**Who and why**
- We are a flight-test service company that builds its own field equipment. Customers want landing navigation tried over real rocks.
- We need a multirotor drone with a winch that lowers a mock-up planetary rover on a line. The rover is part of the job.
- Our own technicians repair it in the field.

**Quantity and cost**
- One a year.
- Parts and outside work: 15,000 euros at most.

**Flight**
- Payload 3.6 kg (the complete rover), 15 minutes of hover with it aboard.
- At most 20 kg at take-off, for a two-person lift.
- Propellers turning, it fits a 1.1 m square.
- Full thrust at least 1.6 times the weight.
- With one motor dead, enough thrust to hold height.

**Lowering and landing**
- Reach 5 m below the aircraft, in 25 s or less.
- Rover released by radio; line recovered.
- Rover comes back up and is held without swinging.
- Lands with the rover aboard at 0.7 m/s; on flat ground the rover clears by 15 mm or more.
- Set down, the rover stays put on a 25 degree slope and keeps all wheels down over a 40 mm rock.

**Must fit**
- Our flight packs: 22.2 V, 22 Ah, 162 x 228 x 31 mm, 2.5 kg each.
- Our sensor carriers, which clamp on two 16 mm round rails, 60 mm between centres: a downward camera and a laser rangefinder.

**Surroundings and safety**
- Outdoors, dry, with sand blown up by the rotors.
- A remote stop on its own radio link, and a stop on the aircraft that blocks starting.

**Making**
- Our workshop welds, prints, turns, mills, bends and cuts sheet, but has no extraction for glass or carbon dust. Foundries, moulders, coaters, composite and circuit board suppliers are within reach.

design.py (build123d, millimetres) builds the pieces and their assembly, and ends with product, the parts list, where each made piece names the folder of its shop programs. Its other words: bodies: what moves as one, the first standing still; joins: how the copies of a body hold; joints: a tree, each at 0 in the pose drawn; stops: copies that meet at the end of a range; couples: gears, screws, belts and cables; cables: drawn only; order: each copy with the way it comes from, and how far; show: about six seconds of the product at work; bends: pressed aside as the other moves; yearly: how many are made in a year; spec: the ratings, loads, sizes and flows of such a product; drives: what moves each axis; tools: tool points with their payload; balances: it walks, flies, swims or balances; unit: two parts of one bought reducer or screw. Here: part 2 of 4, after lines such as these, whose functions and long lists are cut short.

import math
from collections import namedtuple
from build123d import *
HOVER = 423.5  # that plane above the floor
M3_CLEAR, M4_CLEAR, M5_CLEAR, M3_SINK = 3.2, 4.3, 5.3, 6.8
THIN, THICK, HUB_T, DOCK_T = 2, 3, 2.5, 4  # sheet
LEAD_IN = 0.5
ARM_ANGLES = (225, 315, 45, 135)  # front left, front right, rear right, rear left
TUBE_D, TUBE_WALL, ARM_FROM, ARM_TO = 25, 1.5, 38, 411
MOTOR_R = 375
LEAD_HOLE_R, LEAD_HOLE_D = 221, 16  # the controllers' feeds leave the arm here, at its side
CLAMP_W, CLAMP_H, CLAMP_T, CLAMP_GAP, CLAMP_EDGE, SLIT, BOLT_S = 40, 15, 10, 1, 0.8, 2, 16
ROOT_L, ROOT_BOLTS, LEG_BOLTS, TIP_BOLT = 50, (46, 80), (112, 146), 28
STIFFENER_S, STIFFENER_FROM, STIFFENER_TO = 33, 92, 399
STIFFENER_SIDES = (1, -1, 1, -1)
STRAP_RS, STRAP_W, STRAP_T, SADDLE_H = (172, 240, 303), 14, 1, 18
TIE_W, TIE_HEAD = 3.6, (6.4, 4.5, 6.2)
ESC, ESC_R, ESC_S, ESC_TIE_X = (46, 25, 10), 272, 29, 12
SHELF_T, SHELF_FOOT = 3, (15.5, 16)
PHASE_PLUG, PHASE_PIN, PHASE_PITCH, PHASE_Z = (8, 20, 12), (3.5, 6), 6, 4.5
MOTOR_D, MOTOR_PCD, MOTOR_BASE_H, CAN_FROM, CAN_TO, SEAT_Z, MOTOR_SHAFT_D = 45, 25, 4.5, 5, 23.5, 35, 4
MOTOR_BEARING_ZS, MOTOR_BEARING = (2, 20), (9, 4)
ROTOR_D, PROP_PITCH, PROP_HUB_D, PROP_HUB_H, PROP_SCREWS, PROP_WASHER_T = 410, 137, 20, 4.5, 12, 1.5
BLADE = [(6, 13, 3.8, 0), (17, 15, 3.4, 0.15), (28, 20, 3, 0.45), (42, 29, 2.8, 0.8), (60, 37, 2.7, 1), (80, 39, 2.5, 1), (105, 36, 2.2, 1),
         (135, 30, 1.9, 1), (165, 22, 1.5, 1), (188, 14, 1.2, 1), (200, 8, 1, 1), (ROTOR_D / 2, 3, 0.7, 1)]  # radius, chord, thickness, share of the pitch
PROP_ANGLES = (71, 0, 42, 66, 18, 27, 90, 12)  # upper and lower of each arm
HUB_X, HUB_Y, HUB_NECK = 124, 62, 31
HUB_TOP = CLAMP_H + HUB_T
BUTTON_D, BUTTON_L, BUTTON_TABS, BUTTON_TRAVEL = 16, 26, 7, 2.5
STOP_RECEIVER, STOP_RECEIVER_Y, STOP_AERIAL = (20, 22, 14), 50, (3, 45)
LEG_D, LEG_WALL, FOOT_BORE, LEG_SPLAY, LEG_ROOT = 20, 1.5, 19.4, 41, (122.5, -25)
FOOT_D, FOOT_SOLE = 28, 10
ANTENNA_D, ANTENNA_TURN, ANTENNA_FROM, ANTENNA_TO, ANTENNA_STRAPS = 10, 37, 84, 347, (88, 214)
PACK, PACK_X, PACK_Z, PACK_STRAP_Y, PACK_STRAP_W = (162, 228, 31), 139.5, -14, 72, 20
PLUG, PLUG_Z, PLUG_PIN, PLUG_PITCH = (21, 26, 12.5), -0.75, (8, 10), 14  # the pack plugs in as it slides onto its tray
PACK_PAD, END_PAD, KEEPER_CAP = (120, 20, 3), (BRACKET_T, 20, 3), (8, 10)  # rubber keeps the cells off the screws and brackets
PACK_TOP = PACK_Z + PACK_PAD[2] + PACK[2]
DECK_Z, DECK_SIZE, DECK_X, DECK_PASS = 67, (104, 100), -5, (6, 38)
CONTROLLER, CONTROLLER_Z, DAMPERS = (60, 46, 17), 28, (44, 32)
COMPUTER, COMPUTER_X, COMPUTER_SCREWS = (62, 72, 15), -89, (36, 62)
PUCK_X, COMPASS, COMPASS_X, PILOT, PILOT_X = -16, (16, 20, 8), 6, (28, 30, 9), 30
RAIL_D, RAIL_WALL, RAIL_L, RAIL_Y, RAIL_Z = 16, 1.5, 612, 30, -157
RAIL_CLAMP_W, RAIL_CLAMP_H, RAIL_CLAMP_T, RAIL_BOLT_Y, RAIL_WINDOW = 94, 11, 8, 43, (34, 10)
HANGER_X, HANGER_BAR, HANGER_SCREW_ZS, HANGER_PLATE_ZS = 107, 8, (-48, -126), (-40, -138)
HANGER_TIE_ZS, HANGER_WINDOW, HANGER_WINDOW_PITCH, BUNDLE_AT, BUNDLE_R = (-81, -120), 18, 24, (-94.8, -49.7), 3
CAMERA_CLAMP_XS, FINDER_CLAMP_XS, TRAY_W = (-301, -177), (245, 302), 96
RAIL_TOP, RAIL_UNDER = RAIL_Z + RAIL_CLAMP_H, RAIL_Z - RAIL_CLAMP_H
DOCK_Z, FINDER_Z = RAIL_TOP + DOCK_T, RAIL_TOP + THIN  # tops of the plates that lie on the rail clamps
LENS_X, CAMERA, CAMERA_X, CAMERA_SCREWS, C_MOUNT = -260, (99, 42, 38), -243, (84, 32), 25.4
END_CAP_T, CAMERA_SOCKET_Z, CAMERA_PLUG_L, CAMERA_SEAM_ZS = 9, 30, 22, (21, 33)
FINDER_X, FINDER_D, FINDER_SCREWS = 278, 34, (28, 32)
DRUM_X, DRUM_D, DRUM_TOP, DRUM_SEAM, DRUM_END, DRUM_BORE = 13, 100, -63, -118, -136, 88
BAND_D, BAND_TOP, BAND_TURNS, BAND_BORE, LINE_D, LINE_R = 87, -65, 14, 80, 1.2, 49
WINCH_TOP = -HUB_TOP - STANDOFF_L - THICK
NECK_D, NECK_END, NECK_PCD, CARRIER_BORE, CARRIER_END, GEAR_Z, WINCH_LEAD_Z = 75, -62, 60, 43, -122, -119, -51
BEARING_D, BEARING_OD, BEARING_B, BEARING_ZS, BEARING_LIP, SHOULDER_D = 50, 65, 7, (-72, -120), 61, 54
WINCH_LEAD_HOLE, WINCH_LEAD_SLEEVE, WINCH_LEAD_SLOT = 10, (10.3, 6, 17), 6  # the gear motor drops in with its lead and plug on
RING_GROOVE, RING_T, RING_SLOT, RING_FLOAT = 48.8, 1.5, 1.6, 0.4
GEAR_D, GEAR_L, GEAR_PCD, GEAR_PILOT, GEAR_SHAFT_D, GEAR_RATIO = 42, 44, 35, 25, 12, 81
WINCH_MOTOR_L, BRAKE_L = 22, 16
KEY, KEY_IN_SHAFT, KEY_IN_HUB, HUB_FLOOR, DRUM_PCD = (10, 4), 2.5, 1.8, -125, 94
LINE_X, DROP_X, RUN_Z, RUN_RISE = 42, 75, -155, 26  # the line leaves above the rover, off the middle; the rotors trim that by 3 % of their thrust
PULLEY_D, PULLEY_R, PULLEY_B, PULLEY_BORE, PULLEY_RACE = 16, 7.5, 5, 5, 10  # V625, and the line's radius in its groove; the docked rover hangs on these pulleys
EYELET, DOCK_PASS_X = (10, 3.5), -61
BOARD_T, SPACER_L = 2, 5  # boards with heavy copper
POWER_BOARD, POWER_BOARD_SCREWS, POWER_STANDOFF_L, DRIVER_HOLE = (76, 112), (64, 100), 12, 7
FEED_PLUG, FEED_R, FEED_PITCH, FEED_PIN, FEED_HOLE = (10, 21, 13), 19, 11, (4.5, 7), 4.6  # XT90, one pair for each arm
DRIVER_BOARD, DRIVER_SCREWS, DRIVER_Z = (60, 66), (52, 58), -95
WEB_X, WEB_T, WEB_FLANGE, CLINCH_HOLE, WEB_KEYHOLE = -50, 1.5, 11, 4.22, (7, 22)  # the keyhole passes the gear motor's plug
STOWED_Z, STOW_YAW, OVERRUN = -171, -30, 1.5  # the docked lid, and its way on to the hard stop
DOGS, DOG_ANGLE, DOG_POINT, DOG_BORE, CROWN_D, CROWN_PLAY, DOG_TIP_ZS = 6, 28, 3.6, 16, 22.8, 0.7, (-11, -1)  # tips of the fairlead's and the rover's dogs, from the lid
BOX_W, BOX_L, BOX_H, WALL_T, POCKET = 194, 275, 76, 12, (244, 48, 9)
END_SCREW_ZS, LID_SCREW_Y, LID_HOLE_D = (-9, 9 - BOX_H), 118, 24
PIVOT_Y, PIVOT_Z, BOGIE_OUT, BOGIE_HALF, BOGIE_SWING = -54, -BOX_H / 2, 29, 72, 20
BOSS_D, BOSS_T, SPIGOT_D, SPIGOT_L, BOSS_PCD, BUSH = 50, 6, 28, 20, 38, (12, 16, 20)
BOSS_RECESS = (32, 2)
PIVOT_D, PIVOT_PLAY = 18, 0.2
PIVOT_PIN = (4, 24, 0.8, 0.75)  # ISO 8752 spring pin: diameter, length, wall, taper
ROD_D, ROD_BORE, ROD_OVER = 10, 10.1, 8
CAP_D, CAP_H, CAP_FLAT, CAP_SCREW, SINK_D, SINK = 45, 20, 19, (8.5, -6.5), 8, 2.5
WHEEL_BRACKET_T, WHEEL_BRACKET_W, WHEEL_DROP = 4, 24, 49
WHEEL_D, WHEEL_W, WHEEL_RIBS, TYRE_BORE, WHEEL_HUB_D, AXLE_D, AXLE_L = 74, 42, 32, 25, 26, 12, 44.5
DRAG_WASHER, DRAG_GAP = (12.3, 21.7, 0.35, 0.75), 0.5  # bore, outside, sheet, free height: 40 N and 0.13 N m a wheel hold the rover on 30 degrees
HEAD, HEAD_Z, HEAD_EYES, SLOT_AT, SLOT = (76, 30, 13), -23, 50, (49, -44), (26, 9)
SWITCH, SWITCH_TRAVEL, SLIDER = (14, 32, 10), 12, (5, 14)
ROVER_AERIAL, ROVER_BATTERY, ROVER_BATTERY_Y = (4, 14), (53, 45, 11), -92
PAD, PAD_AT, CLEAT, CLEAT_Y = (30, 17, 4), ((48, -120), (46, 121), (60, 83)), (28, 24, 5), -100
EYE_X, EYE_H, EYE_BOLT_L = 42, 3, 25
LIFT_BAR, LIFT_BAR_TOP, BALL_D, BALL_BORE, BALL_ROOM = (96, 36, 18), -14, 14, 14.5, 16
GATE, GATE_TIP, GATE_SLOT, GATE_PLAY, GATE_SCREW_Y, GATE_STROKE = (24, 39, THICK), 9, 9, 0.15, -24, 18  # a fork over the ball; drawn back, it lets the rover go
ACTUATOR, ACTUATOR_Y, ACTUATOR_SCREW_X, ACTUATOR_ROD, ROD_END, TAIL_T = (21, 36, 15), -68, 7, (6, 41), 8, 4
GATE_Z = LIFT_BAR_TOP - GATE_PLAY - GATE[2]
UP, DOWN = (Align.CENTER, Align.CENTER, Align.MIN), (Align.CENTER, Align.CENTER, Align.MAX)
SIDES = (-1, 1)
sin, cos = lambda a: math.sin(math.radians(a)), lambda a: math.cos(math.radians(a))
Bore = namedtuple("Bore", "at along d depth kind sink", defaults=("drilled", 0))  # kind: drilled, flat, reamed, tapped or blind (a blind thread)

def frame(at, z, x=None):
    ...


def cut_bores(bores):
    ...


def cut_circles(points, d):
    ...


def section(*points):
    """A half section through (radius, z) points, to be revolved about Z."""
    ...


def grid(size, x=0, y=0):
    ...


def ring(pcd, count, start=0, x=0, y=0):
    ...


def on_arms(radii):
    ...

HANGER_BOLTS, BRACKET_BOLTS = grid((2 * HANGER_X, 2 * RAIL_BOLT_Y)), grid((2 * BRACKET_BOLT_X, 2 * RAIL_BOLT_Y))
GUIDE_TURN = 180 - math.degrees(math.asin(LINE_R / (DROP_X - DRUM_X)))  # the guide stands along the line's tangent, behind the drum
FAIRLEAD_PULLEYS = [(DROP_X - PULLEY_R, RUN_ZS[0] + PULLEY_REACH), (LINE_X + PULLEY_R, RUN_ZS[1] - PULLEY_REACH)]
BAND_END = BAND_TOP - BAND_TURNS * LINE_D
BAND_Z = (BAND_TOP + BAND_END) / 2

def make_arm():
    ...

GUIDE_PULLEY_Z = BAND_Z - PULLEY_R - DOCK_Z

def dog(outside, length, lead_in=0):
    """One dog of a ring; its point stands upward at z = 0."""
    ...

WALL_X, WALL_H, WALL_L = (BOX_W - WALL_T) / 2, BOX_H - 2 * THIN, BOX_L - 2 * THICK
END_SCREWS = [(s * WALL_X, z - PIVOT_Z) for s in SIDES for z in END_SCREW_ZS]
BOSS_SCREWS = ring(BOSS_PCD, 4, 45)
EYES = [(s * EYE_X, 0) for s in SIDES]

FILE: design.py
def make_back_plate():
    with BuildPart() as plate:
        with BuildSketch():
            RectangleRounded(BOX_W, WALL_H, 1)
            cut_circles(END_SCREWS + BOSS_SCREWS, 3.4)
            cut_circles([(0, 0)], SPIGOT_D + 0.3)
        extrude(amount=THICK)
    return plate.part


WALL_BORES = [*[Bore((s * WALL_L / 2, z - PIVOT_Z, WALL_T / 2), (-s, 0, 0), 3, 8, "blind") for s in SIDES for z in END_SCREW_ZS],
              *[Bore((k * LID_SCREW_Y, s * WALL_H / 2, WALL_T / 2), (0, -s, 0), 3, 7.5, "blind") for s in SIDES for k in SIDES]]


def make_side_wall():
    """Lies on its outer face; turned over, the same piece serves both sides."""
    with BuildPart() as wall:
        with BuildSketch():
            Rectangle(WALL_L, WALL_H)
            cut_circles([(PIVOT_Y, 0)], SPIGOT_D + 0.1)
            cut_circles([(PIVOT_Y + x, y) for x, y in BOSS_SCREWS], M3_CLEAR)
        extrude(amount=WALL_T)
        with BuildSketch(Plane.XY.offset(WALL_T)):
            RectangleRounded(*POCKET[:2], 8)
        extrude(amount=-POCKET[2], mode=Mode.SUBTRACT)
        cut_bores(WALL_BORES)
    return wall.part


BUSH_END = BOSS_T - BUSH[2]
STOP_FLANKS = [((-s * PIVOT_PIN[0] / 2 * sin(BOGIE_SWING), k * PIVOT_PIN[0] / 2 * cos(BOGIE_SWING)), (s * cos(BOGIE_SWING), k * sin(BOGIE_SWING)))
               for s, k in ((1, -1), (1, 1), (-1, 1), (-1, -1))]  # a point and a direction of each flank that the cross pin lies against at full swing
BOSS_BORES = [Bore((x, y, 0), (0, 0, 1), 3, BOSS_T, "tapped") for x, y in BOSS_SCREWS]
BOSS_OUTSIDE = [(SPIGOT_D / 2 - LEAD_IN, -SPIGOT_L), (SPIGOT_D / 2, -SPIGOT_L + LEAD_IN), (SPIGOT_D / 2, 0), (BOSS_D / 2 - LEAD_IN, 0), (BOSS_D / 2, LEAD_IN), (BOSS_D / 2, BOSS_T - 1), (BOSS_D / 2 - 1, BOSS_T)]
RECESS_Z = BOSS_T - BOSS_RECESS[1]
BOSS_INSIDE = [(BOSS_RECESS[0] / 2, BOSS_T), (BOSS_RECESS[0] / 2, RECESS_Z), (BUSH[1] / 2 + LEAD_IN, RECESS_Z), (BUSH[1] / 2, RECESS_Z - LEAD_IN)]


def make_pivot_boss():
    with BuildPart() as boss:
        revolve(section(*BOSS_OUTSIDE, *BOSS_INSIDE, (BUSH[1] / 2, -SPIGOT_L)), Axis.Z)
        with BuildSketch(Plane.XY.offset(BUSH_END)):
            ends, waist = [(x + SPIGOT_D * u, y + SPIGOT_D * v) for (x, y), (u, v) in STOP_FLANKS], PIVOT_PIN[0] / 2 / cos(BOGIE_SWING)
            Polygon(*ends[:2], (0, waist), *ends[2:], (0, -waist), align=None)
        extrude(amount=-SPIGOT_L, mode=Mode.SUBTRACT)
        cut_bores(BOSS_BORES)
    return boss.part


PIN_Z, PIVOT_END = BUSH_END - PIVOT_PLAY - PIVOT_PIN[0] / 2, BOGIE_OUT + CAP_H / 2
PIVOT_BORES = [Bore((PIVOT_D / 2, 0, BOGIE_OUT), (-1, 0, 0), ROD_BORE, PIVOT_D), Bore((0, 0, PIVOT_END), (0, 0, -1), M4_CLEAR, CAP_H / 2),
               Bore((0, 0, PIVOT_END), (0, 0, -1), SINK_D, SINK, "flat"), Bore((BUSH[0] / 2, 0, PIN_Z), (-1, 0, 0), PIVOT_PIN[0], BUSH[0])]
PIVOT_OUTSIDE = [(BUSH[0] / 2 - 0.02 - LEAD_IN, PIN_Z - 5), (BUSH[0] / 2 - 0.02, PIN_Z - 5 + LEAD_IN), (BUSH[0] / 2 - 0.02, BOSS_T + PIVOT_PLAY), (PIVOT_D / 2 - LEAD_IN, BOSS_T + PIVOT_PLAY),
                 (PIVOT_D / 2, BOSS_T + PIVOT_PLAY + LEAD_IN), (PIVOT_D / 2, PIVOT_END - 1), (PIVOT_D / 2 - 1, PIVOT_END)]


def make_pivot_shaft():
    with BuildPart() as shaft:
        revolve(section((0, PIN_Z - 5), *PIVOT_OUTSIDE, (0, PIVOT_END)), Axis.Z)
        cut_bores(PIVOT_BORES)
    return shaft.part


TRACK = BOX_W / 2 + BOGIE_OUT


def rod_bores(half):
    return [Bore((0, ROD_D / 2, 0), (0, -1, 0), 4, ROD_D, "tapped"), *[Bore((ROD_D / 2, 0, s * half), (-1, 0, 0), 4, ROD_D, "tapped") for s in SIDES]]


def rod(half):
    with BuildPart() as part:
        Cylinder(ROD_D / 2, 2 * (half + ROD_OVER))
        chamfer(part.edges().filter_by(GeomType.CIRCLE), LEAD_IN)
        cut_bores(rod_bores(half))
    return part.part


def make_bogie_rod():
    return rod(BOGIE_HALF)


def make_rear_rod():
    return rod(TRACK)


CAP_BORES = [Bore((0, -CAP_D / 2, 0), (0, 1, 0), ROD_BORE, CAP_D), Bore((-CAP_FLAT, 0, 0), (1, 0, 0), ROD_BORE, CAP_FLAT + ROD_OVER + 1, "flat"),
             Bore((0, 0, CAP_H / 2), (0, 0, -1), M4_CLEAR, CAP_H / 2), Bore((0, 0, CAP_H / 2), (0, 0, -1), SINK_D, SINK, "flat"),
             *[Bore((-CAP_FLAT, s * CAP_SCREW[0], CAP_SCREW[1]), (1, 0, 0), 3, 8, "blind") for s in SIDES]]


def make_wheel_cap():
    """Takes a side bogie's rod along y, or the rear rod along x; the wheel's bracket lies on its flat."""
    with BuildPart() as cap:
        with BuildSketch():
            Circle(CAP_D / 2)
            with Locations((-CAP_FLAT, 0)):
                Rectangle(CAP_D, CAP_D, align=(Align.MAX, Align.CENTER), mode=Mode.SUBTRACT)
        extrude(amount=CAP_H / 2, both=True)
        cut_bores(CAP_BORES)
    return cap.part


WHEEL_BRACKET_BORES = [Bore((s * CAP_SCREW[0], CAP_SCREW[1], WHEEL_BRACKET_T), (0, 0, -1), M3_CLEAR, WHEEL_BRACKET_T) for s in SIDES]


def make_wheel_bracket():
    with BuildPart() as bracket:
        with BuildSketch() as side:
            with Locations((0, CAP_H / 2)):
                Rectangle(WHEEL_BRACKET_W + 2, WHEEL_DROP + CAP_H, align=(Align.CENTER, Align.MAX))
            fillet(side.vertices().group_by(Axis.Y)[0], 10)
            fillet(side.vertices().group_by(Axis.Y)[-1], 1.5)
            cut_circles([(0, 0)], ROD_D + 0.4)
            cut_circles([(0, -WHEEL_DROP)], M5_CLEAR)
        extrude(amount=WHEEL_BRACKET_T)
        cut_bores(WHEEL_BRACKET_BORES)
    return bracket.part


AXLE_BORES = [Bore((0, 0, 0), (0, 0, 1), 5, 11, "blind")]
AXLE_OUTSIDE = [(AXLE_D / 2 - 0.04 - LEAD_IN, 0), (AXLE_D / 2 - 0.04, LEAD_IN), (AXLE_D / 2 - 0.04, AXLE_L), (WHEEL_HUB_D / 2 - 0.5, AXLE_L), (WHEEL_HUB_D / 2 - 0.5, AXLE_L + 1.5), (WHEEL_HUB_D / 2 - 1, AXLE_L + 2)]


def make_stub_axle():
    with BuildPart() as axle:
        revolve(section((0, 0), *AXLE_OUTSIDE, (0, AXLE_L + 2)), Axis.Z)
        cut_bores(AXLE_BORES)
    return axle.part


WHEEL_HUB_L = AXLE_L - DRAG_GAP


def make_wheel_hub():
    with BuildPart() as hub:
        Cylinder(WHEEL_HUB_D / 2, WHEEL_HUB_L, align=UP)
        Cylinder(AXLE_D / 2, WHEEL_HUB_L, align=UP, mode=Mode.SUBTRACT)
        chamfer(hub.edges().filter_by(GeomType.CIRCLE), LEAD_IN)
    return hub.part


def make_dummy_head():
    with BuildPart() as head:
        with BuildSketch():
            RectangleRounded(*HEAD[:2], 10)
        extrude(amount=HEAD[2])
        fillet(head.edges().group_by(Axis.Z)[-1], 2)
        with GridLocations(HEAD_EYES, 0, 2, 1):
            Cylinder(10.5, HEAD[2] + 20, align=UP)
        fillet(head.edges().group_by(Axis.Z)[-1], 4)
        with GridLocations(HEAD_EYES, 0, 2, 1):
            Cylinder(1.15, 10, align=UP, mode=Mode.SUBTRACT)
        Cylinder(ROVER_AERIAL[0] / 2 + 0.5, ROVER_AERIAL[1] - THICK + 0.5, align=UP, mode=Mode.SUBTRACT)  # the receiver's aerial looks out of the metal box here
    return head.part


def make_lid_pad():
    with BuildPart() as pad:
        with BuildSketch():
            RectangleRounded(*PAD[:2], 2)
        extrude(amount=PAD[2])
        chamfer(pad.edges().group_by(Axis.Z)[-1], 1)
    return pad.part


def make_lid_cleat():
    with BuildPart() as cleat:
        with BuildSketch():
            RectangleRounded(*CLEAT[:2], 2)
        extrude(amount=CLEAT[2])
        chamfer(cleat.edges().group_by(Axis.Z)[-1], 1)
        with BuildSketch(Plane.XY.offset(CLEAT[2])):
            SlotOverall(16, 7)
        extrude(amount=-3, mode=Mode.SUBTRACT)
    return cleat.part


GROOVE_W, GROOVE_DEPTH = GATE[0] + 4 * GATE_PLAY, GATE[2] + 2 * GATE_PLAY
LIFT_BORES = [*[Bore((*eye, 0), (0, 0, -1), 4, 13, "blind") for eye in EYES],
              Bore((0, 0, -GROOVE_DEPTH), (0, 0, -1), BALL_BORE, BALL_ROOM - GROOVE_DEPTH, "flat", BALL_BORE + 2 * LEAD_IN)]
ACTUATOR_SCREWS = [(s * ACTUATOR_SCREW_X, ACTUATOR_Y) for s in SIDES]


def make_lifting_bar():
    """Hangs under the dock socket; the ball on the end of the line lies in its well, and the gate slides over it."""
    with BuildPart() as bar:
        Box(*LIFT_BAR, align=DOWN)
        Box(GROOVE_W, LIFT_BAR[1], GROOVE_DEPTH, align=DOWN, mode=Mode.SUBTRACT)
        cut_bores(LIFT_BORES)
    return bar.part


def make_latch_gate():
    with BuildPart() as gate:
        with BuildSketch() as fork:
            with Locations((0, GATE_TIP)):
                Rectangle(*GATE[:2], align=(Align.CENTER, Align.MAX))
                SlotCenterToCenter(2 * GATE_TIP, GATE_SLOT, rotation=90, mode=Mode.SUBTRACT)
            fillet(fork.vertices().filter_by(lambda v: abs(v.Y) > 1 and abs(v.X) > 1), 1.5)
            cut_circles([(0, GATE_SCREW_Y)], 3.4)
        extrude(amount=GATE[2])
    return gate.part


def make_dock_socket():
    """Lies under the lid's hole; its dogs mesh with the fairlead's, the gate bears on its underside, and its tail carries the actuator."""
    floor, bore = DOG_TIP_ZS[0] - OVERRUN, CROWN_D + CROWN_PLAY
    socket_dog = dog(bore + 0.2, DOG_TIP_ZS[1] - floor)
    with BuildPart() as socket:
        with BuildSketch(Plane.XY.offset(LIFT_BAR_TOP)):
            RectangleRounded(LIFT_BAR[1], LIFT_BAR[1], 4)
            SlotOverall(LIFT_BAR[0], 14)
            cut_circles(EYES, 4.5)
        extrude(amount=-THIN - LIFT_BAR_TOP)
        with BuildSketch(Plane.XY.offset(LIFT_BAR_TOP)):
            RectangleRounded(GATE[0], ACTUATOR[1] / 2 - ACTUATOR_Y, 3, align=(Align.CENTER, Align.MAX))
            with Locations((0, GATE_SCREW_Y - GATE_STROKE / 2)):
                SlotCenterToCenter(GATE_STROKE, 7, rotation=90, mode=Mode.SUBTRACT)  # for the gate screw's head
            cut_circles(ACTUATOR_SCREWS, 3.4)
        extrude(amount=TAIL_T)
        Cylinder(DOG_BORE / 2, -LIFT_BAR_TOP, align=DOWN, mode=Mode.SUBTRACT)
        Cylinder(bore / 2, -floor, align=DOWN, mode=Mode.SUBTRACT)
        with Locations((0, 0, DOG_TIP_ZS[1])), PolarLocations(0, DOGS):
            add(socket_dog)
    return socket.part


# ---------------------------------------------------------------- bought: rotors

MOTOR_TAPS = [Bore((x, y, 0), (0, 0, 1), 3, MOTOR_BASE_H, "tapped") for x, y in ring(MOTOR_PCD, 4, 45)]
PROP_TAPS = [Bore((s * PROP_SCREWS / 2, 0, SEAT_Z), (0, 0, -1), 3, 7, "tapped") for s in SIDES]


def make_motor_base():
    r, seat = MOTOR_D / 2 - 1, MOTOR_BEARING[0] / 2
    low, high = MOTOR_BEARING_ZS[0] + MOTOR_BEARING[1], MOTOR_BEARING_ZS[1]
    with BuildPart() as base:
        revolve(section((seat, 0), (r - 2.5, 0), (r, 2.5), (r, MOTOR_BASE_H), (6.5, MOTOR_BASE_H), (6.5, high + 4), (seat, high + 4), (seat, high), (seat - 0.7, high), (seat - 0.7, low), (seat, low)), Axis.Z)
        with BuildSketch():
            with PolarLocations(14, 4):
                SlotOverall(11, 6, rotation=90)  # air for the windings
        extrude(amount=MOTOR_BASE_H, mode=Mode.SUBTRACT)
        cut_bores(MOTOR_TAPS)
    return base.part


def make_motor_stator():
    with BuildPart() as stator:
        with BuildSketch(Plane.XY.offset(6.5)):
            Circle(19)
            Circle(6.5, mode=Mode.SUBTRACT)
            with PolarLocations(15, 18):
                Rectangle(10, 1.2, mode=Mode.SUBTRACT)  # between 18 wound teeth
        extrude(amount=16)
    return stator.part


def make_motor_bearing():
    with BuildPart() as bearing:
        Cylinder(MOTOR_BEARING[0] / 2, MOTOR_BEARING[1], align=UP)
        Cylinder(MOTOR_SHAFT_D / 2 + 0.03, MOTOR_BEARING[1], align=UP, mode=Mode.SUBTRACT)
    return bearing.part


def make_motor_can():
    with BuildPart() as can:
        with BuildSketch(Plane.XY.offset(CAN_FROM)):
            Circle(MOTOR_D / 2)
            Circle(MOTOR_D / 2 - 1.5, mode=Mode.SUBTRACT)
            with PolarLocations(20.3, 24):
                Rectangle(2, 4)  # magnets
        extrude(amount=CAN_TO - CAN_FROM)
    return can.part


def make_motor_cap():
    r, bore, hub = MOTOR_D / 2, MOTOR_SHAFT_D / 2, PROP_HUB_D / 2 - 0.5
    with BuildPart() as cap:
        revolve(section((bore, 26), (hub - 0.5, 26), (hub + 0.5, 29.5), (r - 2.5, CAN_TO), (r, CAN_TO), (r, CAN_TO + 1.5), (hub + 2, 32), (hub, 32.5), (hub, SEAT_Z), (bore, SEAT_Z)), Axis.Z)
        with BuildSketch(Plane.XY.offset(CAN_TO)):
            with PolarLocations(15.8, 6, 30):
                RectangleRounded(8, 10, 3)  # windows between six spokes
        extrude(amount=SEAT_Z - CAN_TO, mode=Mode.SUBTRACT)
        cut_bores(PROP_TAPS)
    return cap.part


def make_motor_shaft():
    r = MOTOR_SHAFT_D / 2
    with BuildPart() as shaft:  # with its clip below the bearings and its spacer above them
        revolve(section((0, 0.4), (r, 0.4), (r, 1.2), (3.3, 1.2), (3.3, 1.9), (r, 1.9), (r, 24.1), (2.8, 24.1), (2.8, 26), (r, 26), (r, SEAT_Z + 3.5), (r - LEAD_IN, SEAT_Z + 4), (0, SEAT_Z + 4)), Axis.Z)
    return shaft.part


def aerofoil(radius, chord, thick, share, sense):
    """A cambered section, set at the pitch about a point near its leading edge."""
    angle = share * math.degrees(math.atan(PROP_PITCH / (2 * math.pi * radius)))
    lead, hinge = 0.5 - 0.14 * share, 0.5 - 0.32 * share

    def point(t, side):
        back, high = (t - hinge) * chord, 0.16 * share * chord * t * (1 - t) + side * thick * (1.3 * math.sqrt(t) * (1 - t) * share + math.sqrt(t * (1 - t)) * (1 - share))
        return radius, sense * ((lead - hinge) * chord - back * cos(angle) - high * sin(angle)), high * cos(angle) - back * sin(angle)

    stations = (0.97, 0.8, 0.55, 0.3, 0.12, 0.03)
    points = [point(t, 1) for t in stations] + [point(0, 0)] + [point(t, -1) for t in reversed(stations)]
    return Wire([Edge.make_spline(points, parameters=list(range(len(points)))), Edge.make_line(points[-1], points[0])])


def propeller(sense):
    blade = Solid.make_loft([aerofoil(*row, sense) for row in BLADE])
    with BuildPart() as prop:
        Cylinder(PROP_HUB_D / 2, PROP_HUB_H)
        with PolarLocations(0, 2):
            add(blade)
        Cylinder(MOTOR_SHAFT_D / 2 + 0.02, 20, mode=Mode.SUBTRACT)
        with GridLocations(PROP_SCREWS, 0, 2, 1):
            Cylinder(M3_CLEAR / 2, 20, mode=Mode.SUBTRACT)
    return prop.part


def make_propeller_ccw():
    return propeller(1)


def make_propeller_cw():
    return propeller(-1)


def make_prop_washer():
    with BuildPart() as washer:
        with BuildSketch():
            Circle(PROP_HUB_D / 2 - 0.5)
            cut_circles([(-PROP_SCREWS / 2, 0), (0, 0), (PROP_SCREWS / 2, 0)], M3_CLEAR)
        extrude(amount=PROP_WASHER_T)
    return washer.part


# ---------------------------------------------------------------- bought: winch drive

GEAR_TAPS = [Bore((x, y, 0), (0, 0, 1), 4, 9, "tapped") for x, y in ring(GEAR_PCD, 4, 45)]
BRAKE_Z = GEAR_L + WINCH_MOTOR_L
KEY_Z = HUB_FLOOR - KEY[0] / 2


def make_winch_gearbox():
    bore, pilot, r = GEAR_SHAFT_D / 2 + 0.05, GEAR_PILOT / 2 - 0.02, GEAR_D / 2
    with BuildPart() as gearbox:
        revolve(section((bore, -2), (pilot - 0.3, -2), (pilot, -1.7), (pilot, 0), (r - 1, 0), (r, 1), (r, GEAR_L), (2.05, GEAR_L), (2.05, GEAR_L - 3), (r - 4, GEAR_L - 3), (r - 4, 11), (bore, 11)), Axis.Z)
        cut_bores(GEAR_TAPS)
    return gearbox.part


def make_winch_output():
    """The output shaft with the last planet carrier."""
    r, end = GEAR_SHAFT_D / 2 - 0.01, DRUM_END - GEAR_Z
    with BuildPart() as shaft:
        revolve(section((0, end), (r - LEAD_IN, end), (r, end + LEAD_IN), (r, 11.2), (15, 11.2), (15, 18), (0, 18)), Axis.Z)
        with BuildSketch(Plane.YZ.offset(GEAR_SHAFT_D / 2 - KEY_IN_SHAFT)):
            with Locations((0, KEY_Z - GEAR_Z)):
                SlotOverall(*KEY, rotation=90)
        extrude(amount=KEY[1], mode=Mode.SUBTRACT)
    return shaft.part


def make_winch_motor():
    r = GEAR_D / 2
    with BuildPart() as motor:
        revolve(section((16, GEAR_L), (r, GEAR_L), (r, BRAKE_Z - 1), (r - 1, BRAKE_Z), (2.05, BRAKE_Z), (2.05, BRAKE_Z - 2), (16, BRAKE_Z - 2)), Axis.Z)
    return motor.part


def make_winch_rotor():
    """Sun wheel, magnet rotor and brake disc on one shaft."""
    steps = [(18.5, 4), (GEAR_L - 3.2, 2), (GEAR_L + 1, 15.5), (BRAKE_Z - 3, 2), (BRAKE_Z + 1, 11), (BRAKE_Z + 3, 2), (BRAKE_Z + BRAKE_L, 0)]
    with BuildPart() as rotor:
        for (z, r), (top, _) in zip(steps, steps[1:]):
            with Locations((0, 0, z)):
                Cylinder(r, top - z, align=UP)
    return rotor.part


def make_winch_brake():
    with BuildPart() as brake:
        revolve(section((12, BRAKE_Z), (16, BRAKE_Z), (16, BRAKE_Z + BRAKE_L), (2.2, BRAKE_Z + BRAKE_L), (2.2, BRAKE_Z + 3.2), (12, BRAKE_Z + 3.2)), Axis.Z)
    return brake.part


BALL_PITCH, BEARING_BALL = (BEARING_D + BEARING_OD) / 2, 3.75
SEAL_T, SEAL_RECESS = 0.6, 0.3  # a rubber seal on each side keeps out the sand that the rotors raise


def bearing_ring(bore, outer):
    with BuildPart() as part:
        with BuildSketch(Plane.XZ) as half:
            with Locations(((bore + outer) / 4, BEARING_B / 2)):
                Rectangle((outer - bore) / 2, BEARING_B)
            chamfer(half.vertices(), 0.3)
            cut_circles([(BALL_PITCH / 2, BEARING_B / 2)], BEARING_BALL * 1.04)
        revolve(axis=Axis.Z)
    return part.part


def make_bearing_inner_ring():
    return bearing_ring(BEARING_D, BALL_PITCH - BEARING_BALL * 0.6)


def make_bearing_outer_ring():
    bore, lip = BALL_PITCH + BEARING_BALL * 0.6, BALL_PITCH - BEARING_BALL * 0.6 + 0.1
    race = bearing_ring(bore, BEARING_OD)
    with BuildPart() as part:
        add(race)
        for z in (SEAL_RECESS, BEARING_B - SEAL_RECESS - SEAL_T):
            revolve(section((lip / 2, z), (bore / 2, z), (bore / 2, z + SEAL_T), (lip / 2, z + SEAL_T)), Axis.Z)
    return part.part

def make_bearing_balls():
    with BuildPart() as balls:
        with BuildSketch(Plane.XZ):
            with Locations((BALL_PITCH / 2, BEARING_B / 2 + BEARING_BALL * 0.2)):
                Rectangle(BEARING_BALL * 0.35, BEARING_BALL * 0.8)  # cage
        revolve(axis=Axis.Z)
        with Locations((0, 0, BEARING_B / 2)), PolarLocations(BALL_PITCH / 2, 28):
            Sphere(BEARING_BALL / 2)
    return balls.part


def make_snap_ring():
    with BuildPart() as part:
        with BuildSketch():
            Circle(RING_GROOVE / 2 + 2.3)
            Circle(RING_GROOVE / 2, mode=Mode.SUBTRACT)
            Rectangle(5, BEARING_D, align=(Align.CENTER, Align.MAX), mode=Mode.SUBTRACT)
        extrude(amount=RING_T)
    return part.part


def make_key():
    with BuildPart() as key:
        with BuildSketch():
            SlotOverall(*KEY)
        extrude(amount=KEY[1])
    return key.part


def make_line_winding():
    r = LINE_R
    with BuildPart() as winding:
        with BuildSketch(Plane.XZ):
            with Locations((BAND_D / 2, BAND_Z)):
                Rectangle(r - BAND_D / 2, BAND_TOP - BAND_END, align=(Align.MIN, Align.CENTER))
            with Locations((r, BAND_Z)), GridLocations(0, LINE_D, 1, BAND_TURNS):
                Circle(LINE_D / 2 - 0.05)
        revolve(axis=Axis.Z)
    return winding.part


def make_pulley_inner_ring():
    return sleeve(PULLEY_RACE - 0.2, PULLEY_BORE, PULLEY_B, Align.CENTER)


def make_pulley_outer_ring():
    half, rim, race = PULLEY_B / 2, PULLEY_D / 2, PULLEY_RACE / 2
    with BuildPart() as pulley:
        revolve(section((race, -half), (rim, -half), (rim, -1.5), (PULLEY_R - 0.85, 0), (rim, 1.5), (rim, half), (race, half)), Axis.Z)
    return pulley.part


def make_line_eyelet():
    with BuildPart() as eyelet:
        Cylinder(EYELET[0] / 2, EYELET[1], align=UP)
        Cylinder(2.2, EYELET[1], align=UP, mode=Mode.SUBTRACT)
        fillet(eyelet.edges().group_by(Axis.Z)[0].sort_by(SortBy.RADIUS)[0], 2.5)
    return eyelet.part


def make_ball_nipple():
    with BuildPart() as ball:
        Sphere(BALL_D / 2)
        Cylinder(1, BALL_D, mode=Mode.SUBTRACT)
        Cylinder(2.2, BALL_D, align=DOWN, mode=Mode.SUBTRACT)  # room for the knot
    return ball.part


# ---------------------------------------------------------------- bought: electrics and sensors

def case(size, corner=2, edge=0.8):
    with BuildPart() as part:
        with BuildSketch():
            RectangleRounded(*size[:2], corner)
        extrude(amount=size[2])
        chamfer(part.edges().group_by(Axis.Z)[-1], edge)
    return part.part


def finned(size, fins, bores=()):
    with BuildPart() as part:
        add(case(size))
        with Locations((0, 0, size[2])), GridLocations(0, size[1] / (fins + 1), 1, fins):
            Box(size[0] - 8, size[1] / (2 * fins + 2), 2.5, align=DOWN, mode=Mode.SUBTRACT)
        cut_bores(bores)
    return part.part


COMPUTER_TAPS = [Bore((x, y, 0), (0, 0, 1), 3, 7, "tapped") for x, y in grid(COMPUTER_SCREWS)]
CAMERA_TAPS = [Bore((x, y, 0), (0, 0, 1), 3, 6, "tapped") for x, y in grid(CAMERA_SCREWS)]
SOCKET_TAPS = [Bore((0, s * PLUG_PITCH / 2, -CLAMP_H), (0, 0, 1), 3, 7, "tapped") for s in SIDES]
ACTUATOR_TAPS = [Bore((*at, LIFT_BAR_TOP), (0, 0, -1), 3, 6, "tapped") for at in ACTUATOR_SCREWS]
ROD_TAPS = [Bore((0, GATE_SCREW_Y, GATE_Z), (0, 0, -1), 3, ROD_END, "tapped")]
FINDER_TAPS = [Bore((x, y, 0), (0, 0, 1), 3, 7, "tapped") for x, y in grid(FINDER_SCREWS)]


def make_speed_controller():
    return finned(ESC, 5, [Bore((ESC[0] / 2, k * PHASE_PITCH, PHASE_Z), (-1, 0, 0), PHASE_PIN[0], PHASE_PIN[1] + 0.5) for k in (-1, 0, 1)])


def pinned_plug(size, pin, pitch, poles):
    """The body stands on z = 0, with its sprung pins in a row along y below it."""
    with BuildPart() as plug:
        add(case(size, 1.5))
        with GridLocations(0, pitch, 1, poles):
            Cylinder(pin[0] / 2 + 0.01, pin[1], align=DOWN)
        chamfer(plug.edges().group_by(Axis.Z)[0], LEAD_IN)
    return plug.part


def make_phase_plug():
    return pinned_plug(PHASE_PLUG, PHASE_PIN, PHASE_PITCH, 3)


def make_feed_plug():
    return pinned_plug(FEED_PLUG, FEED_PIN, FEED_PITCH, 2)


def make_feed_socket():
    with BuildPart() as socket:
        add(case(FEED_PLUG, 1.5))
        with GridLocations(0, FEED_PITCH, 1, 2):
            Cylinder(FEED_PIN[0] / 2, BOARD_T + 1, align=DOWN)
        cut_bores([Bore((0, s * FEED_PITCH / 2, FEED_PLUG[2]), (0, 0, -1), FEED_PIN[0], FEED_PIN[1] + 0.5) for s in SIDES])
    return socket.part


def make_battery_plug():
    return pinned_plug(PLUG[::-1], PLUG_PIN, PLUG_PITCH, 2)


def make_battery_socket():
    with BuildPart() as socket:
        with Locations((0, 0, -CLAMP_H)):
            add(case((*PLUG[:2], CLAMP_H + PLUG_Z + PLUG[2] / 2)))
        cut_bores(SOCKET_TAPS + [Bore((PLUG[0] / 2, s * PLUG_PITCH / 2, PLUG_Z), (-1, 0, 0), PLUG_PIN[0], PLUG_PIN[1] + 0.5, "drilled", PLUG_PIN[0] + 2) for s in SIDES])
    return socket.part


def make_stop_receiver():
    with BuildPart() as receiver:
        add(case(STOP_RECEIVER))
        with Locations(frame((-STOP_RECEIVER[0] / 4, STOP_RECEIVER[1] / 2, STOP_RECEIVER[2] / 2), (0, 1, 0))):
            Cylinder(STOP_AERIAL[0] / 2, STOP_AERIAL[1], align=UP)
    return receiver.part


def make_latch_actuator():
    with BuildPart() as actuator:
        with Locations((0, ACTUATOR_Y, LIFT_BAR_TOP)):
            Box(*ACTUATOR, align=DOWN)
        fillet(actuator.edges().filter_by(Axis.Y).group_by(Axis.Z)[0], 3)
        cut_bores(ACTUATOR_TAPS + [Bore((0, ACTUATOR_Y + ACTUATOR[1] / 2, GATE_Z - ROD_END / 2), (0, -1, 0), ACTUATOR_ROD[0] + 0.1, ACTUATOR[1] - 2)])
    return actuator.part


def make_latch_rod():
    with BuildPart() as part:
        with Locations(frame((0, GATE_SCREW_Y, GATE_Z - ROD_END / 2), (0, -1, 0))):
            Box(ROD_END, ROD_END, ROD_END)
            Cylinder(ACTUATOR_ROD[0] / 2, ACTUATOR_ROD[1], align=UP)
        cut_bores(ROD_TAPS)
    return part.part


def make_rover_receiver():
    with BuildPart() as receiver:
        add(case(PILOT))
        Cylinder(ROVER_AERIAL[0] / 2, ROVER_AERIAL[1], align=DOWN)
    return receiver.part


def make_rover_switch():
    with BuildPart() as switch:
        Box(*SWITCH, align=DOWN)
        with BuildSketch():
            RectangleRounded(SLOT[1] - 0.4, SLOT[0] - 0.4, 1.8)
        extrude(amount=THICK + 1)
        with BuildSketch():
            SlotCenterToCenter(SWITCH_TRAVEL, SLIDER[0] + 0.2, rotation=90)
        extrude(amount=SWITCH[2] / 2, both=True, mode=Mode.SUBTRACT)
    return switch.part


def make_switch_slider():
    with BuildPart() as slider:
        with Locations((0, -SWITCH_TRAVEL / 2, 0.1 - SWITCH[2] / 2)):
            Cylinder(SLIDER[0] / 2, SWITCH[2] / 2 + SLIDER[1], align=UP)
        fillet(slider.edges().sort_by(Axis.Z)[-1], 1.5)
    return slider.part


def make_vision_computer():
    return finned(COMPUTER, 10, COMPUTER_TAPS)


def make_flight_controller():
    with BuildPart() as unit:
        add(case(CONTROLLER, 5, 2))
        with Locations((0, -CONTROLLER[1] / 2, CONTROLLER[2] / 2)), GridLocations(13, 0, 4, 1):
            Box(9, 5, 4, mode=Mode.SUBTRACT)  # sockets
    return unit.part


def make_damper():
    h = CONTROLLER_Z - HUB_TOP
    with BuildPart() as damper:
        revolve(section((1.5, 0), (4.5, 0), (4.5, 1.5), (3, 2), (5, h / 2), (3, h - 2), (4.5, h - 1.5), (4.5, h), (1.5, h)), Axis.Z)
    return damper.part


def make_battery_pack():
    with BuildPart() as pack:
        Box(*PACK, align=UP)
        fillet(pack.edges(), 4)
    return pack.part


def make_satellite_antenna():
    with BuildPart() as antenna:
        Cylinder(12, 13, align=UP)
        fillet(antenna.edges().group_by(Axis.Z)[-1], 5)
    return antenna.part


def make_receiver_aerials():
    """One stands straight, the other is folded back in a loop."""
    with BuildPart() as aerials:
        Box(3, 22, 9, align=(Align.MIN, Align.CENTER, Align.MIN))
        with Locations(frame((0, 8, 7.5), (1, 0, 0))):
            Cylinder(0.9, 22, align=UP)
        with BuildLine(Plane.XZ.offset(8)) as loop:
            FilletPolyline((0, 3), (19, 3), (19, -5), (6, -5), radius=2.5)
        with BuildSketch(Plane(loop.line @ 0, z_dir=loop.line % 0)):
            Circle(0.9)
        sweep(path=loop.line)
    return aerials.part


def make_stop_button():
    r = BUTTON_D / 2
    with BuildPart() as body:
        revolve(section((0, -BUTTON_L), (r - 1, -BUTTON_L), (r - 1, -15), (r, -15), (r, 0), (r + 1, 0), (r + 1, 1.2), (r + 0.2, 2), (6.1, 2), (6.1, -0.6 - BUTTON_TRAVEL), (0, -0.6 - BUTTON_TRAVEL)), Axis.Z)
        with Locations((0, 0, -BUTTON_L)), GridLocations(4, 0, 3, 1):
            Box(0.5, 2.8, BUTTON_TABS, align=DOWN)
    return body.part


def make_button_plunger():
    with BuildPart() as plunger:
        with Locations((0, 0, -0.5)):
            Cylinder(6, 2.8, align=UP)
        fillet(plunger.edges().sort_by(Axis.Z)[-1], 0.25)
    return plunger.part


def make_button_nut():
    with BuildPart() as nut:
        with BuildSketch(Plane.XY.offset(-THIN)):
            RegularPolygon(9, 6, major_radius=False)
            Circle(BUTTON_D / 2 + 0.04, mode=Mode.SUBTRACT)
        extrude(amount=-3)
    return nut.part


def make_antenna():
    r, end = ANTENNA_D / 2, ANTENNA_TO - ANTENNA_FROM
    first, second = (t - ANTENNA_FROM for t in ANTENNA_STRAPS)
    with BuildPart() as antenna:  # feed sleeve, plug and rod
        revolve(section((0, 0), (2.5, 0), (r, first - 2), (r, first + STRAP_W + 1), (4, first + STRAP_W + 3), (4, second - 3), (r, second - 1), (r, second + 18), (3.5, second + 18),
                        (3.5, second + 25), (r, second + 25), (r - 0.5, end - 2), (r - 2, end), (0, end)), Axis.Z)
    return antenna.part


def make_camera():
    with BuildPart() as camera:
        with BuildSketch(Plane.YZ) as end:
            Rectangle(*CAMERA[1:], align=(Align.CENTER, Align.MIN))
            chamfer(end.vertices().group_by(Axis.Y)[-1], 3)
        extrude(amount=CAMERA[0] / 2, both=True)
        with Locations(*[(0, s * CAMERA[1] / 2, z) for s in SIDES for z in CAMERA_SEAM_ZS]):
            Box(CAMERA[0], 1, 0.8, mode=Mode.SUBTRACT)  # seams of the side covers
        cut_bores(CAMERA_TAPS + [Bore((LENS_X - CAMERA_X, 0, 0), (0, 0, 1), C_MOUNT, 12)])  # C mount
    return camera.part


def make_camera_end_cap():
    with BuildPart() as cap:
        with BuildSketch(Plane.YZ.offset(CAMERA[0] / 2)) as end:
            Rectangle(*CAMERA[1:], align=(Align.CENTER, Align.MIN))
            chamfer(end.vertices().group_by(Axis.Y)[-1], 3)
        extrude(amount=END_CAP_T)
        with Locations(frame((CAMERA[0] / 2 + END_CAP_T, 0, CAMERA_SOCKET_Z), (1, 0, 0))):
            Cylinder(4, 6, align=UP)  # M8 socket
    return cap.part


def make_camera_plug():
    with BuildPart() as plug:
        revolve(section((0, 7), (4, 7), (4, 0), (6, 0), (6, 9), (5, 9), (5, 17), (3.5, CAMERA_PLUG_L), (0, CAMERA_PLUG_L)), Axis.Z)
    return plug.part


def make_lens():
    with BuildPart() as lens:  # C mount, then the iris and focus rings
        revolve(section((0, 4), (C_MOUNT / 2, 4), (C_MOUNT / 2, 0), (15, 0), (15, -3), (19, -3), (19, -11), (20, -11), (20, -18), (19, -18), (19, -21), (20, -21), (20, -33), (19.3, -33),
                        (19.3, -36), (20, -36), (20, -53), (18, -53), (14, -48), (0, -50)), Axis.Z)
        with Locations((0, 0, -27)), PolarLocations(20, 30):
            Box(1, 1.4, 10, mode=Mode.SUBTRACT)
    return lens.part


def make_rangefinder_head():
    with BuildPart() as head:
        Box(FINDER_D, 38, 20, align=UP)
        with Locations((-2, 0, 9)):
            Box(FINDER_D - 12, 30, 11, align=UP, mode=Mode.SUBTRACT)
        cut_bores(FINDER_TAPS)
    return head.part


def make_rangefinder_barrel():
    with BuildPart() as barrel:
        Cylinder(FINDER_D / 2, 47, align=DOWN)
        for z in (-31, -39):
            with Locations((0, 0, z)):
                Torus(FINDER_D / 2, 0.5, mode=Mode.SUBTRACT)
    return barrel.part


def make_rangefinder_hood():
    with BuildPart() as hood:
        revolve(section((0, -47), (FINDER_D / 2, -47), (FINDER_D / 2, -63), (FINDER_D / 2 - 1.5, -63), (13, -54), (0, -55)), Axis.Z)
    return hood.part


def make_rangefinder_board():
    with BuildPart() as part:
        with Locations((-FINDER_D / 2, 0, -52)):
            Box(BOARD_T, 22, 80, align=(Align.MAX, Align.CENTER, Align.MIN))
            with Locations((-BOARD_T, 0, 74)):
                Box(7, 16, 6, align=(Align.MAX, Align.CENTER, Align.MIN))  # terminal strip
    return part.part


# ---------------------------------------------------------------- bought: standard parts

HEADS = {("ISO4762", 3): (5.5, 3, 2.5), ("ISO7380", 3): (5.7, 1.65, 2), ("ISO7380", 4): (7.6, 2.2, 2.5), ("ISO7380", 5): (9.5, 2.75, 3), ("ISO10642", 3): (6.72, 1.86, 2), ("TAPPING", 2.9): (5.5, 2.4, 2)}


def screw(name):
    standard, size = name.split()
    d, length = map(float, size.lstrip("M").split("x"))
    across, high, key = HEADS[standard, d]
    r, head = d / 2, across / 2
    top = {"ISO4762": [(r, 0), (head, 0), (head, high - 0.3), (head - 0.3, high), (0, high)], "ISO10642": [(r, -high), (head, 0), (0, 0)]}.get(
        standard, [(r, 0), (head, 0), (head, 0.15 * high), (0.9 * head, 0.45 * high), (0.7 * head, 0.78 * high), (0.45 * head, high), (0, high)])
    with BuildPart() as part:
        revolve(section((0, -length), (r - 0.12 * d, -length), (r, 0.12 * d - length), *top), Axis.Z)
        with BuildSketch(Plane.XY.offset(top[-1][1])):
            RegularPolygon(key / 2, 6, major_radius=False)
        extrude(amount=-0.55 * high, mode=Mode.SUBTRACT)
    return part.part


def hexagon(across, height, bore, collar=0):
    with BuildPart() as part:
        with BuildSketch():
            RegularPolygon(across / 2, 6, major_radius=False)
        extrude(amount=height - collar)
        Cylinder(across / 2 - 0.2, height, align=UP)
        Cylinder(bore / 2, height, align=UP, mode=Mode.SUBTRACT)
    return part.part


def sleeve(d, bore, length, base=Align.MIN):
    with BuildPart() as part:
        Cylinder(d / 2, length, align=(Align.CENTER, Align.CENTER, base))
        Cylinder(bore / 2, length, align=(Align.CENTER, Align.CENTER, base), mode=Mode.SUBTRACT)
    return part.part


def spring_pin(d, length, wall, taper):
    with BuildPart() as pin:
        with Locations((0, 0, -length / 2)):
            Cylinder(d / 2, length)
            chamfer(pin.edges().filter_by(GeomType.CIRCLE), taper, wall / 2)
            Cylinder(d / 2 - wall, length, mode=Mode.SUBTRACT)
        with Locations((0, -d / 2, -length / 2)):
            Box(0.12 * d, d, length, mode=Mode.SUBTRACT)
    return pin.part


def hexagon_standoff(length):
    with BuildPart() as standoff:
        Cylinder(0.59 * 5.5, length, align=UP)
        chamfer(standoff.edges().filter_by(GeomType.CIRCLE), 0.44)
        with BuildSketch():
            RegularPolygon(5.5 / 2, 6, major_radius=False, rotation=30)
            Circle(1.5, mode=Mode.SUBTRACT)
        extrude(amount=length, mode=Mode.INTERSECT)
    return standoff.part


def make_clinch_nut():
    with BuildPart() as nut:
        revolve(section((1.5, -0.9), (CLINCH_HOLE / 2, -0.9), (CLINCH_HOLE / 2, 0), (3.15, 0), (3.15, 1.5), (1.5, 1.5)), Axis.Z)
    return nut.part


def make_eye_bolt():
    """Its ring lies folded on the lid, and passes under the rails."""
    with BuildPart() as eye:
        Cylinder(2, EYE_BOLT_L, align=DOWN)
        Cylinder(5, EYE_H, align=UP)
        chamfer(eye.edges().group_by(Axis.Z)[-1], 0.8)
        with Locations((6, 0, EYE_H / 2 - 0.2)):
            Torus(4.5, 1)
    return eye.part


def make_drag_washer():
    """Its rim bears on the wheel's bracket, and its crown on the hub."""
    bore, outside, sheet, high = DRAG_WASHER
    with BuildPart() as washer:
        revolve(section((outside / 2, 0), (outside / 2, sheet), (bore / 2, high), (bore / 2, high - sheet)), Axis.Z)
    return washer.part


def make_tube_plug():
    r, bore = TUBE_D / 2, TUBE_D / 2 - TUBE_WALL + 0.04
    with BuildPart() as plug:
        revolve(section((0, 0), (bore - 2, 0), (bore - 2, -13), (bore - 1, -13), (bore, -12), (bore, 0), (r, 0), (r, 4), (0, 4)), Axis.Z)
        fillet(plug.edges().group_by(Axis.Z)[-1].filter_by(GeomType.CIRCLE), 1.5)
    return plug.part


def make_foot():
    r, flange = LEG_D / 2 + 2.5, FOOT_D / 2
    with BuildPart() as foot:
        revolve(section((0, 0), (FOOT_BORE / 2, 0), (FOOT_BORE / 2, -9), (r, -9), (r, -1), (flange, 0.5), (flange, FOOT_SOLE), (0, FOOT_SOLE)), Axis.Z)
        fillet(foot.edges().group_by(Axis.Z)[-1].filter_by(GeomType.CIRCLE), 6)
    return foot.part


def make_grommet():
    """As it sits in the curved wall of the arm."""
    with BuildPart() as grommet:
        with BuildSketch(Plane.YZ):
            Circle(TUBE_D / 2 + 1.8)
            Circle(TUBE_D / 2 - TUBE_WALL - 1.8, mode=Mode.SUBTRACT)
        extrude(amount=LEAD_HOLE_D, both=True)
        with Locations(frame((0, 4, 0), (0, 1, 0))):
            Cylinder(LEAD_HOLE_D / 2 + 2, TUBE_D, align=UP, mode=Mode.INTERSECT)
            Cylinder(LEAD_HOLE_D / 2 - 2, TUBE_D, align=UP, mode=Mode.SUBTRACT)
        with Locations((ARM_FROM - LEAD_HOLE_R, 0, 0)):
            add(make_arm(), mode=Mode.SUBTRACT)
    return grommet.part


def flat_grommet(hole, bore, panel, lip):
    r, flange = hole / 2, hole / 2 + lip
    with BuildPart() as grommet:
        with Locations((0, 0, -lip / 2), (0, 0, panel + lip / 2)):
            Cylinder(flange, lip)
        fillet(grommet.edges().filter_by(GeomType.CIRCLE), 0.4 * lip)
        Cylinder(r, panel, align=UP)
        Cylinder(bore / 2, 2 * (panel + lip), mode=Mode.SUBTRACT)
    return grommet.part


def make_lead_sleeve():
    outside, bore, length = WINCH_LEAD_SLEEVE
    with BuildPart() as sleeve:
        Cylinder(outside / 2, length, align=UP)
        Cylinder(bore / 2, length, align=UP, mode=Mode.SUBTRACT)
    return sleeve.part


def make_keeper_cap():
    with BuildPart() as cap:
        Cylinder(KEEPER_CAP[0] / 2, KEEPER_CAP[1], align=UP)
        Cylinder(1.45, KEEPER_CAP[1] - 2, align=UP, mode=Mode.SUBTRACT)
    return cap.part


def soft_pad(size):
    with BuildPart() as pad:
        Box(*size, align=UP)
    return pad.part


def strap(inside, width):
    with BuildPart() as part:
        with BuildSketch():
            add(inside)
            offset(amount=STRAP_T)
            add(inside, mode=Mode.SUBTRACT)
        extrude(amount=width)
    return part.part


def make_arm_strap():
    return strap(SlotCenterToCenter(STIFFENER_S, TUBE_D), STRAP_W)


def make_pack_strap():
    return strap(RectangleRounded(PACK[0], THICK + PACK_TOP - PACK_Z, 0.05), PACK_STRAP_W)


def make_antenna_strap():
    big, small, apart = LEG_D / 2, ANTENNA_D / 2, (LEG_D + ANTENNA_D) / 2
    lean = math.degrees(math.acos((big - small) / apart))
    with BuildSketch() as inside:
        with BuildLine():
            back = CenterArc((0, 0), big, lean, 360 - 2 * lean)
            nose = CenterArc((apart, 0), small, -lean, 2 * lean)
            Line(back @ 1, nose @ 0)
            Line(nose @ 1, back @ 0)
        make_face()
    return strap(inside.sketch, STRAP_W)


def cable_tie(r, *corners):
    """Runs round a tube or bundle at the origin and, anticlockwise, the corners beside it; its head lies between the first two."""
    start, end = [math.degrees(math.atan2(y, x) + s * math.acos(r / math.hypot(x, y))) for (x, y), s in ((corners[-1], 1), (corners[0], -1))]
    with BuildSketch() as inside:
        with BuildLine():
            back = CenterArc((0, 0), r, start, (end - start) % 360)
            Polyline(back @ 1, *corners, back @ 0)
        make_face()
    band, (a, b) = strap(inside.sketch, TIE_W), [Vector(*corner, TIE_W / 2) for corner in corners[:2]]
    with BuildPart() as tie:
        add(band)
        with Locations(frame((a + b) / 2, (0, 0, 1), b - a)):
            Box(*TIE_HEAD, align=(Align.CENTER, Align.MAX, Align.CENTER))
    return tie.part


def make_controller_tie():
    return cable_tie(TUBE_D / 2, *[(ESC_S + ESC[1] / 2, s * (SHELF_T / 2 + ESC[2])) for s in SIDES])


def make_hanger_tie():
    """Goes through the hanger plate's window, and holds the camera's leads beside the post."""
    inner, outer, window, edge = -HANGER_X - HANGER_BAR / 2, -HANGER_X - HANGER_BAR / 2 - THIN, -HANGER_WINDOW_PITCH - HANGER_WINDOW / 2, -RAIL_CLAMP_W / 2 - 1
    corners = [(inner + HANGER_BAR, HANGER_BAR / 2 - RAIL_BOLT_Y), (inner, window), (outer, window), (outer, edge)]
    return cable_tie(BUNDLE_R, *[(x - BUNDLE_AT[0], y - BUNDLE_AT[1]) for x, y in corners])


def make_tyre():
    r, bore = WHEEL_D / 2, TYRE_BORE / 2
    with BuildPart() as tyre:
        with BuildSketch():
            Circle(r)
            with PolarLocations(r, WHEEL_RIBS):
                Rectangle(4, 4.4, mode=Mode.SUBTRACT)
            Circle(bore, mode=Mode.SUBTRACT)
        extrude(amount=WHEEL_W)
        revolve(section((bore + 3, 0), (r - 5, 0), (r - 6, WHEEL_W - 8), (bore + 4, WHEEL_W - 8)), Axis.Z, mode=Mode.SUBTRACT)  # hollow from the inner side
        revolve(section((bore + 1, WHEEL_W), (r - 5, WHEEL_W), (r - 7, WHEEL_W - 2), (bore + 3, WHEEL_W - 2)), Axis.Z, mode=Mode.SUBTRACT)
    return tyre.part


# ---------------------------------------------------------------- where the copies stand

CRAFT = Pos(0, 0, HOVER)
OVER = Rot(180, 0, 0)
FLIPS = (Location(), OVER)  # upper, lower
ENDS = (CRAFT, CRAFT * Rot(0, 0, 180))  # right, left
ALONG_X, FROM_FRONT = ((1, 0, 0), (0, 1, 0)), ((0, -1, 0), (1, 0, 0))  # z and x of a piece that stands upright


def level(points, z, base=CRAFT, turn=Location()):
    return [base * Pos(x, y, z) * turn for x, y in points]


ARMS = [CRAFT * Rot(0, 0, a) for a in ARM_ANGLES]
TIPS = [arm * Pos(MOTOR_R, 0, 0) for arm in ARMS]
ARM_SIDES = [arm * FLIPS[side > 0] for arm, side in zip(ARMS, STIFFENER_SIDES)]  # y points away from the stiffener
ESCS = [arm * Pos(ESC_R, ESC_S, 0) * flip * Pos(0, 0, SHELF_T / 2) for arm in ARM_SIDES for flip in FLIPS]
MOTOR_Z = CLAMP_H + THIN
MOTORS = [tip * flip * Pos(0, 0, MOTOR_Z) for tip in TIPS for flip in FLIPS]
SPINS = [PROP_ANGLES[k] - ARM_ANGLES[k // 2] for k in range(8)]
ROTORS = [motor * Rot(0, 0, (-1)**k * SPINS[k]) for k, motor in enumerate(MOTORS)]
PROPS = [TIPS[k // 2] * Pos(0, 0, (-1)**k * (MOTOR_Z + SEAT_Z + PROP_HUB_H / 2)) * Rot(0, 0, SPINS[k]) for k in range(8)]
STRAPS = [arm * frame((r - STRAP_W / 2, side * STIFFENER_S / 2, 0), *ALONG_X) for arm, side in zip(ARMS, STIFFENER_SIDES) for r in STRAP_RS]
LEGS = [arm * frame((LEG_ROOT[0], 0, LEG_ROOT[1]), (sin(LEG_SPLAY), 0, -cos(LEG_SPLAY)), (cos(LEG_SPLAY), 0, sin(LEG_SPLAY))) for arm in ARMS]
MAST = LEGS[0] * Rot(0, 0, ANTENNA_TURN)
OUTER_BOLTS = on_arms(ROOT_BOLTS[1:]) + BRACKET_BOLTS
BUTTON = CRAFT * frame((0, 1 - HUB_Y, 0), *FROM_FRONT)
PACK_MIDDLE = PACK_X + PACK[0] / 2
TRAYS = [end * Pos(PACK_MIDDLE, 0, PACK_Z - THICK) for end in ENDS]
DECK_TOP = DECK_Z + THIN

RAILS = CRAFT * Pos(0, 0, RAIL_Z)
HANGER_FACE = HANGER_X + HANGER_BAR / 2
CAMERA_BOLTS, FINDER_BOLTS = [[(x, s * RAIL_BOLT_Y) for x in xs for s in SIDES] for xs in (CAMERA_CLAMP_XS, FINDER_CLAMP_XS)]
CAMERA_AT, FINDER = CRAFT * Pos(CAMERA_X, 0, RAIL_UNDER), CRAFT * Pos(FINDER_X, 0, FINDER_Z)
CAMERA_PLUG = (CAMERA_X + CAMERA[0] / 2 + END_CAP_T, 0, RAIL_UNDER + CAMERA_SOCKET_Z)

WINCH = CRAFT * Pos(DRUM_X, 0, 0)
GEAR = WINCH * Pos(0, 0, GEAR_Z)
PLATE_TOP = WINCH_TOP + THICK
BOARD_TOP = -HUB_TOP - POWER_STANDOFF_L
WEB = CRAFT * frame((WEB_X, 0, DRIVER_Z), (-1, 0, 0), (0, -1, 0))
GUIDE = CRAFT * Pos(DROP_X, 0, DOCK_Z) * Rot(0, 0, GUIDE_TURN)
PULLEYS = [GUIDE * frame((PULLEY_R, 0, GUIDE_PULLEY_Z), (0, -1, 0)), *[CRAFT * frame((x, 0, z), (0, 1, 0)) for x, z in FAIRLEAD_PULLEYS]]
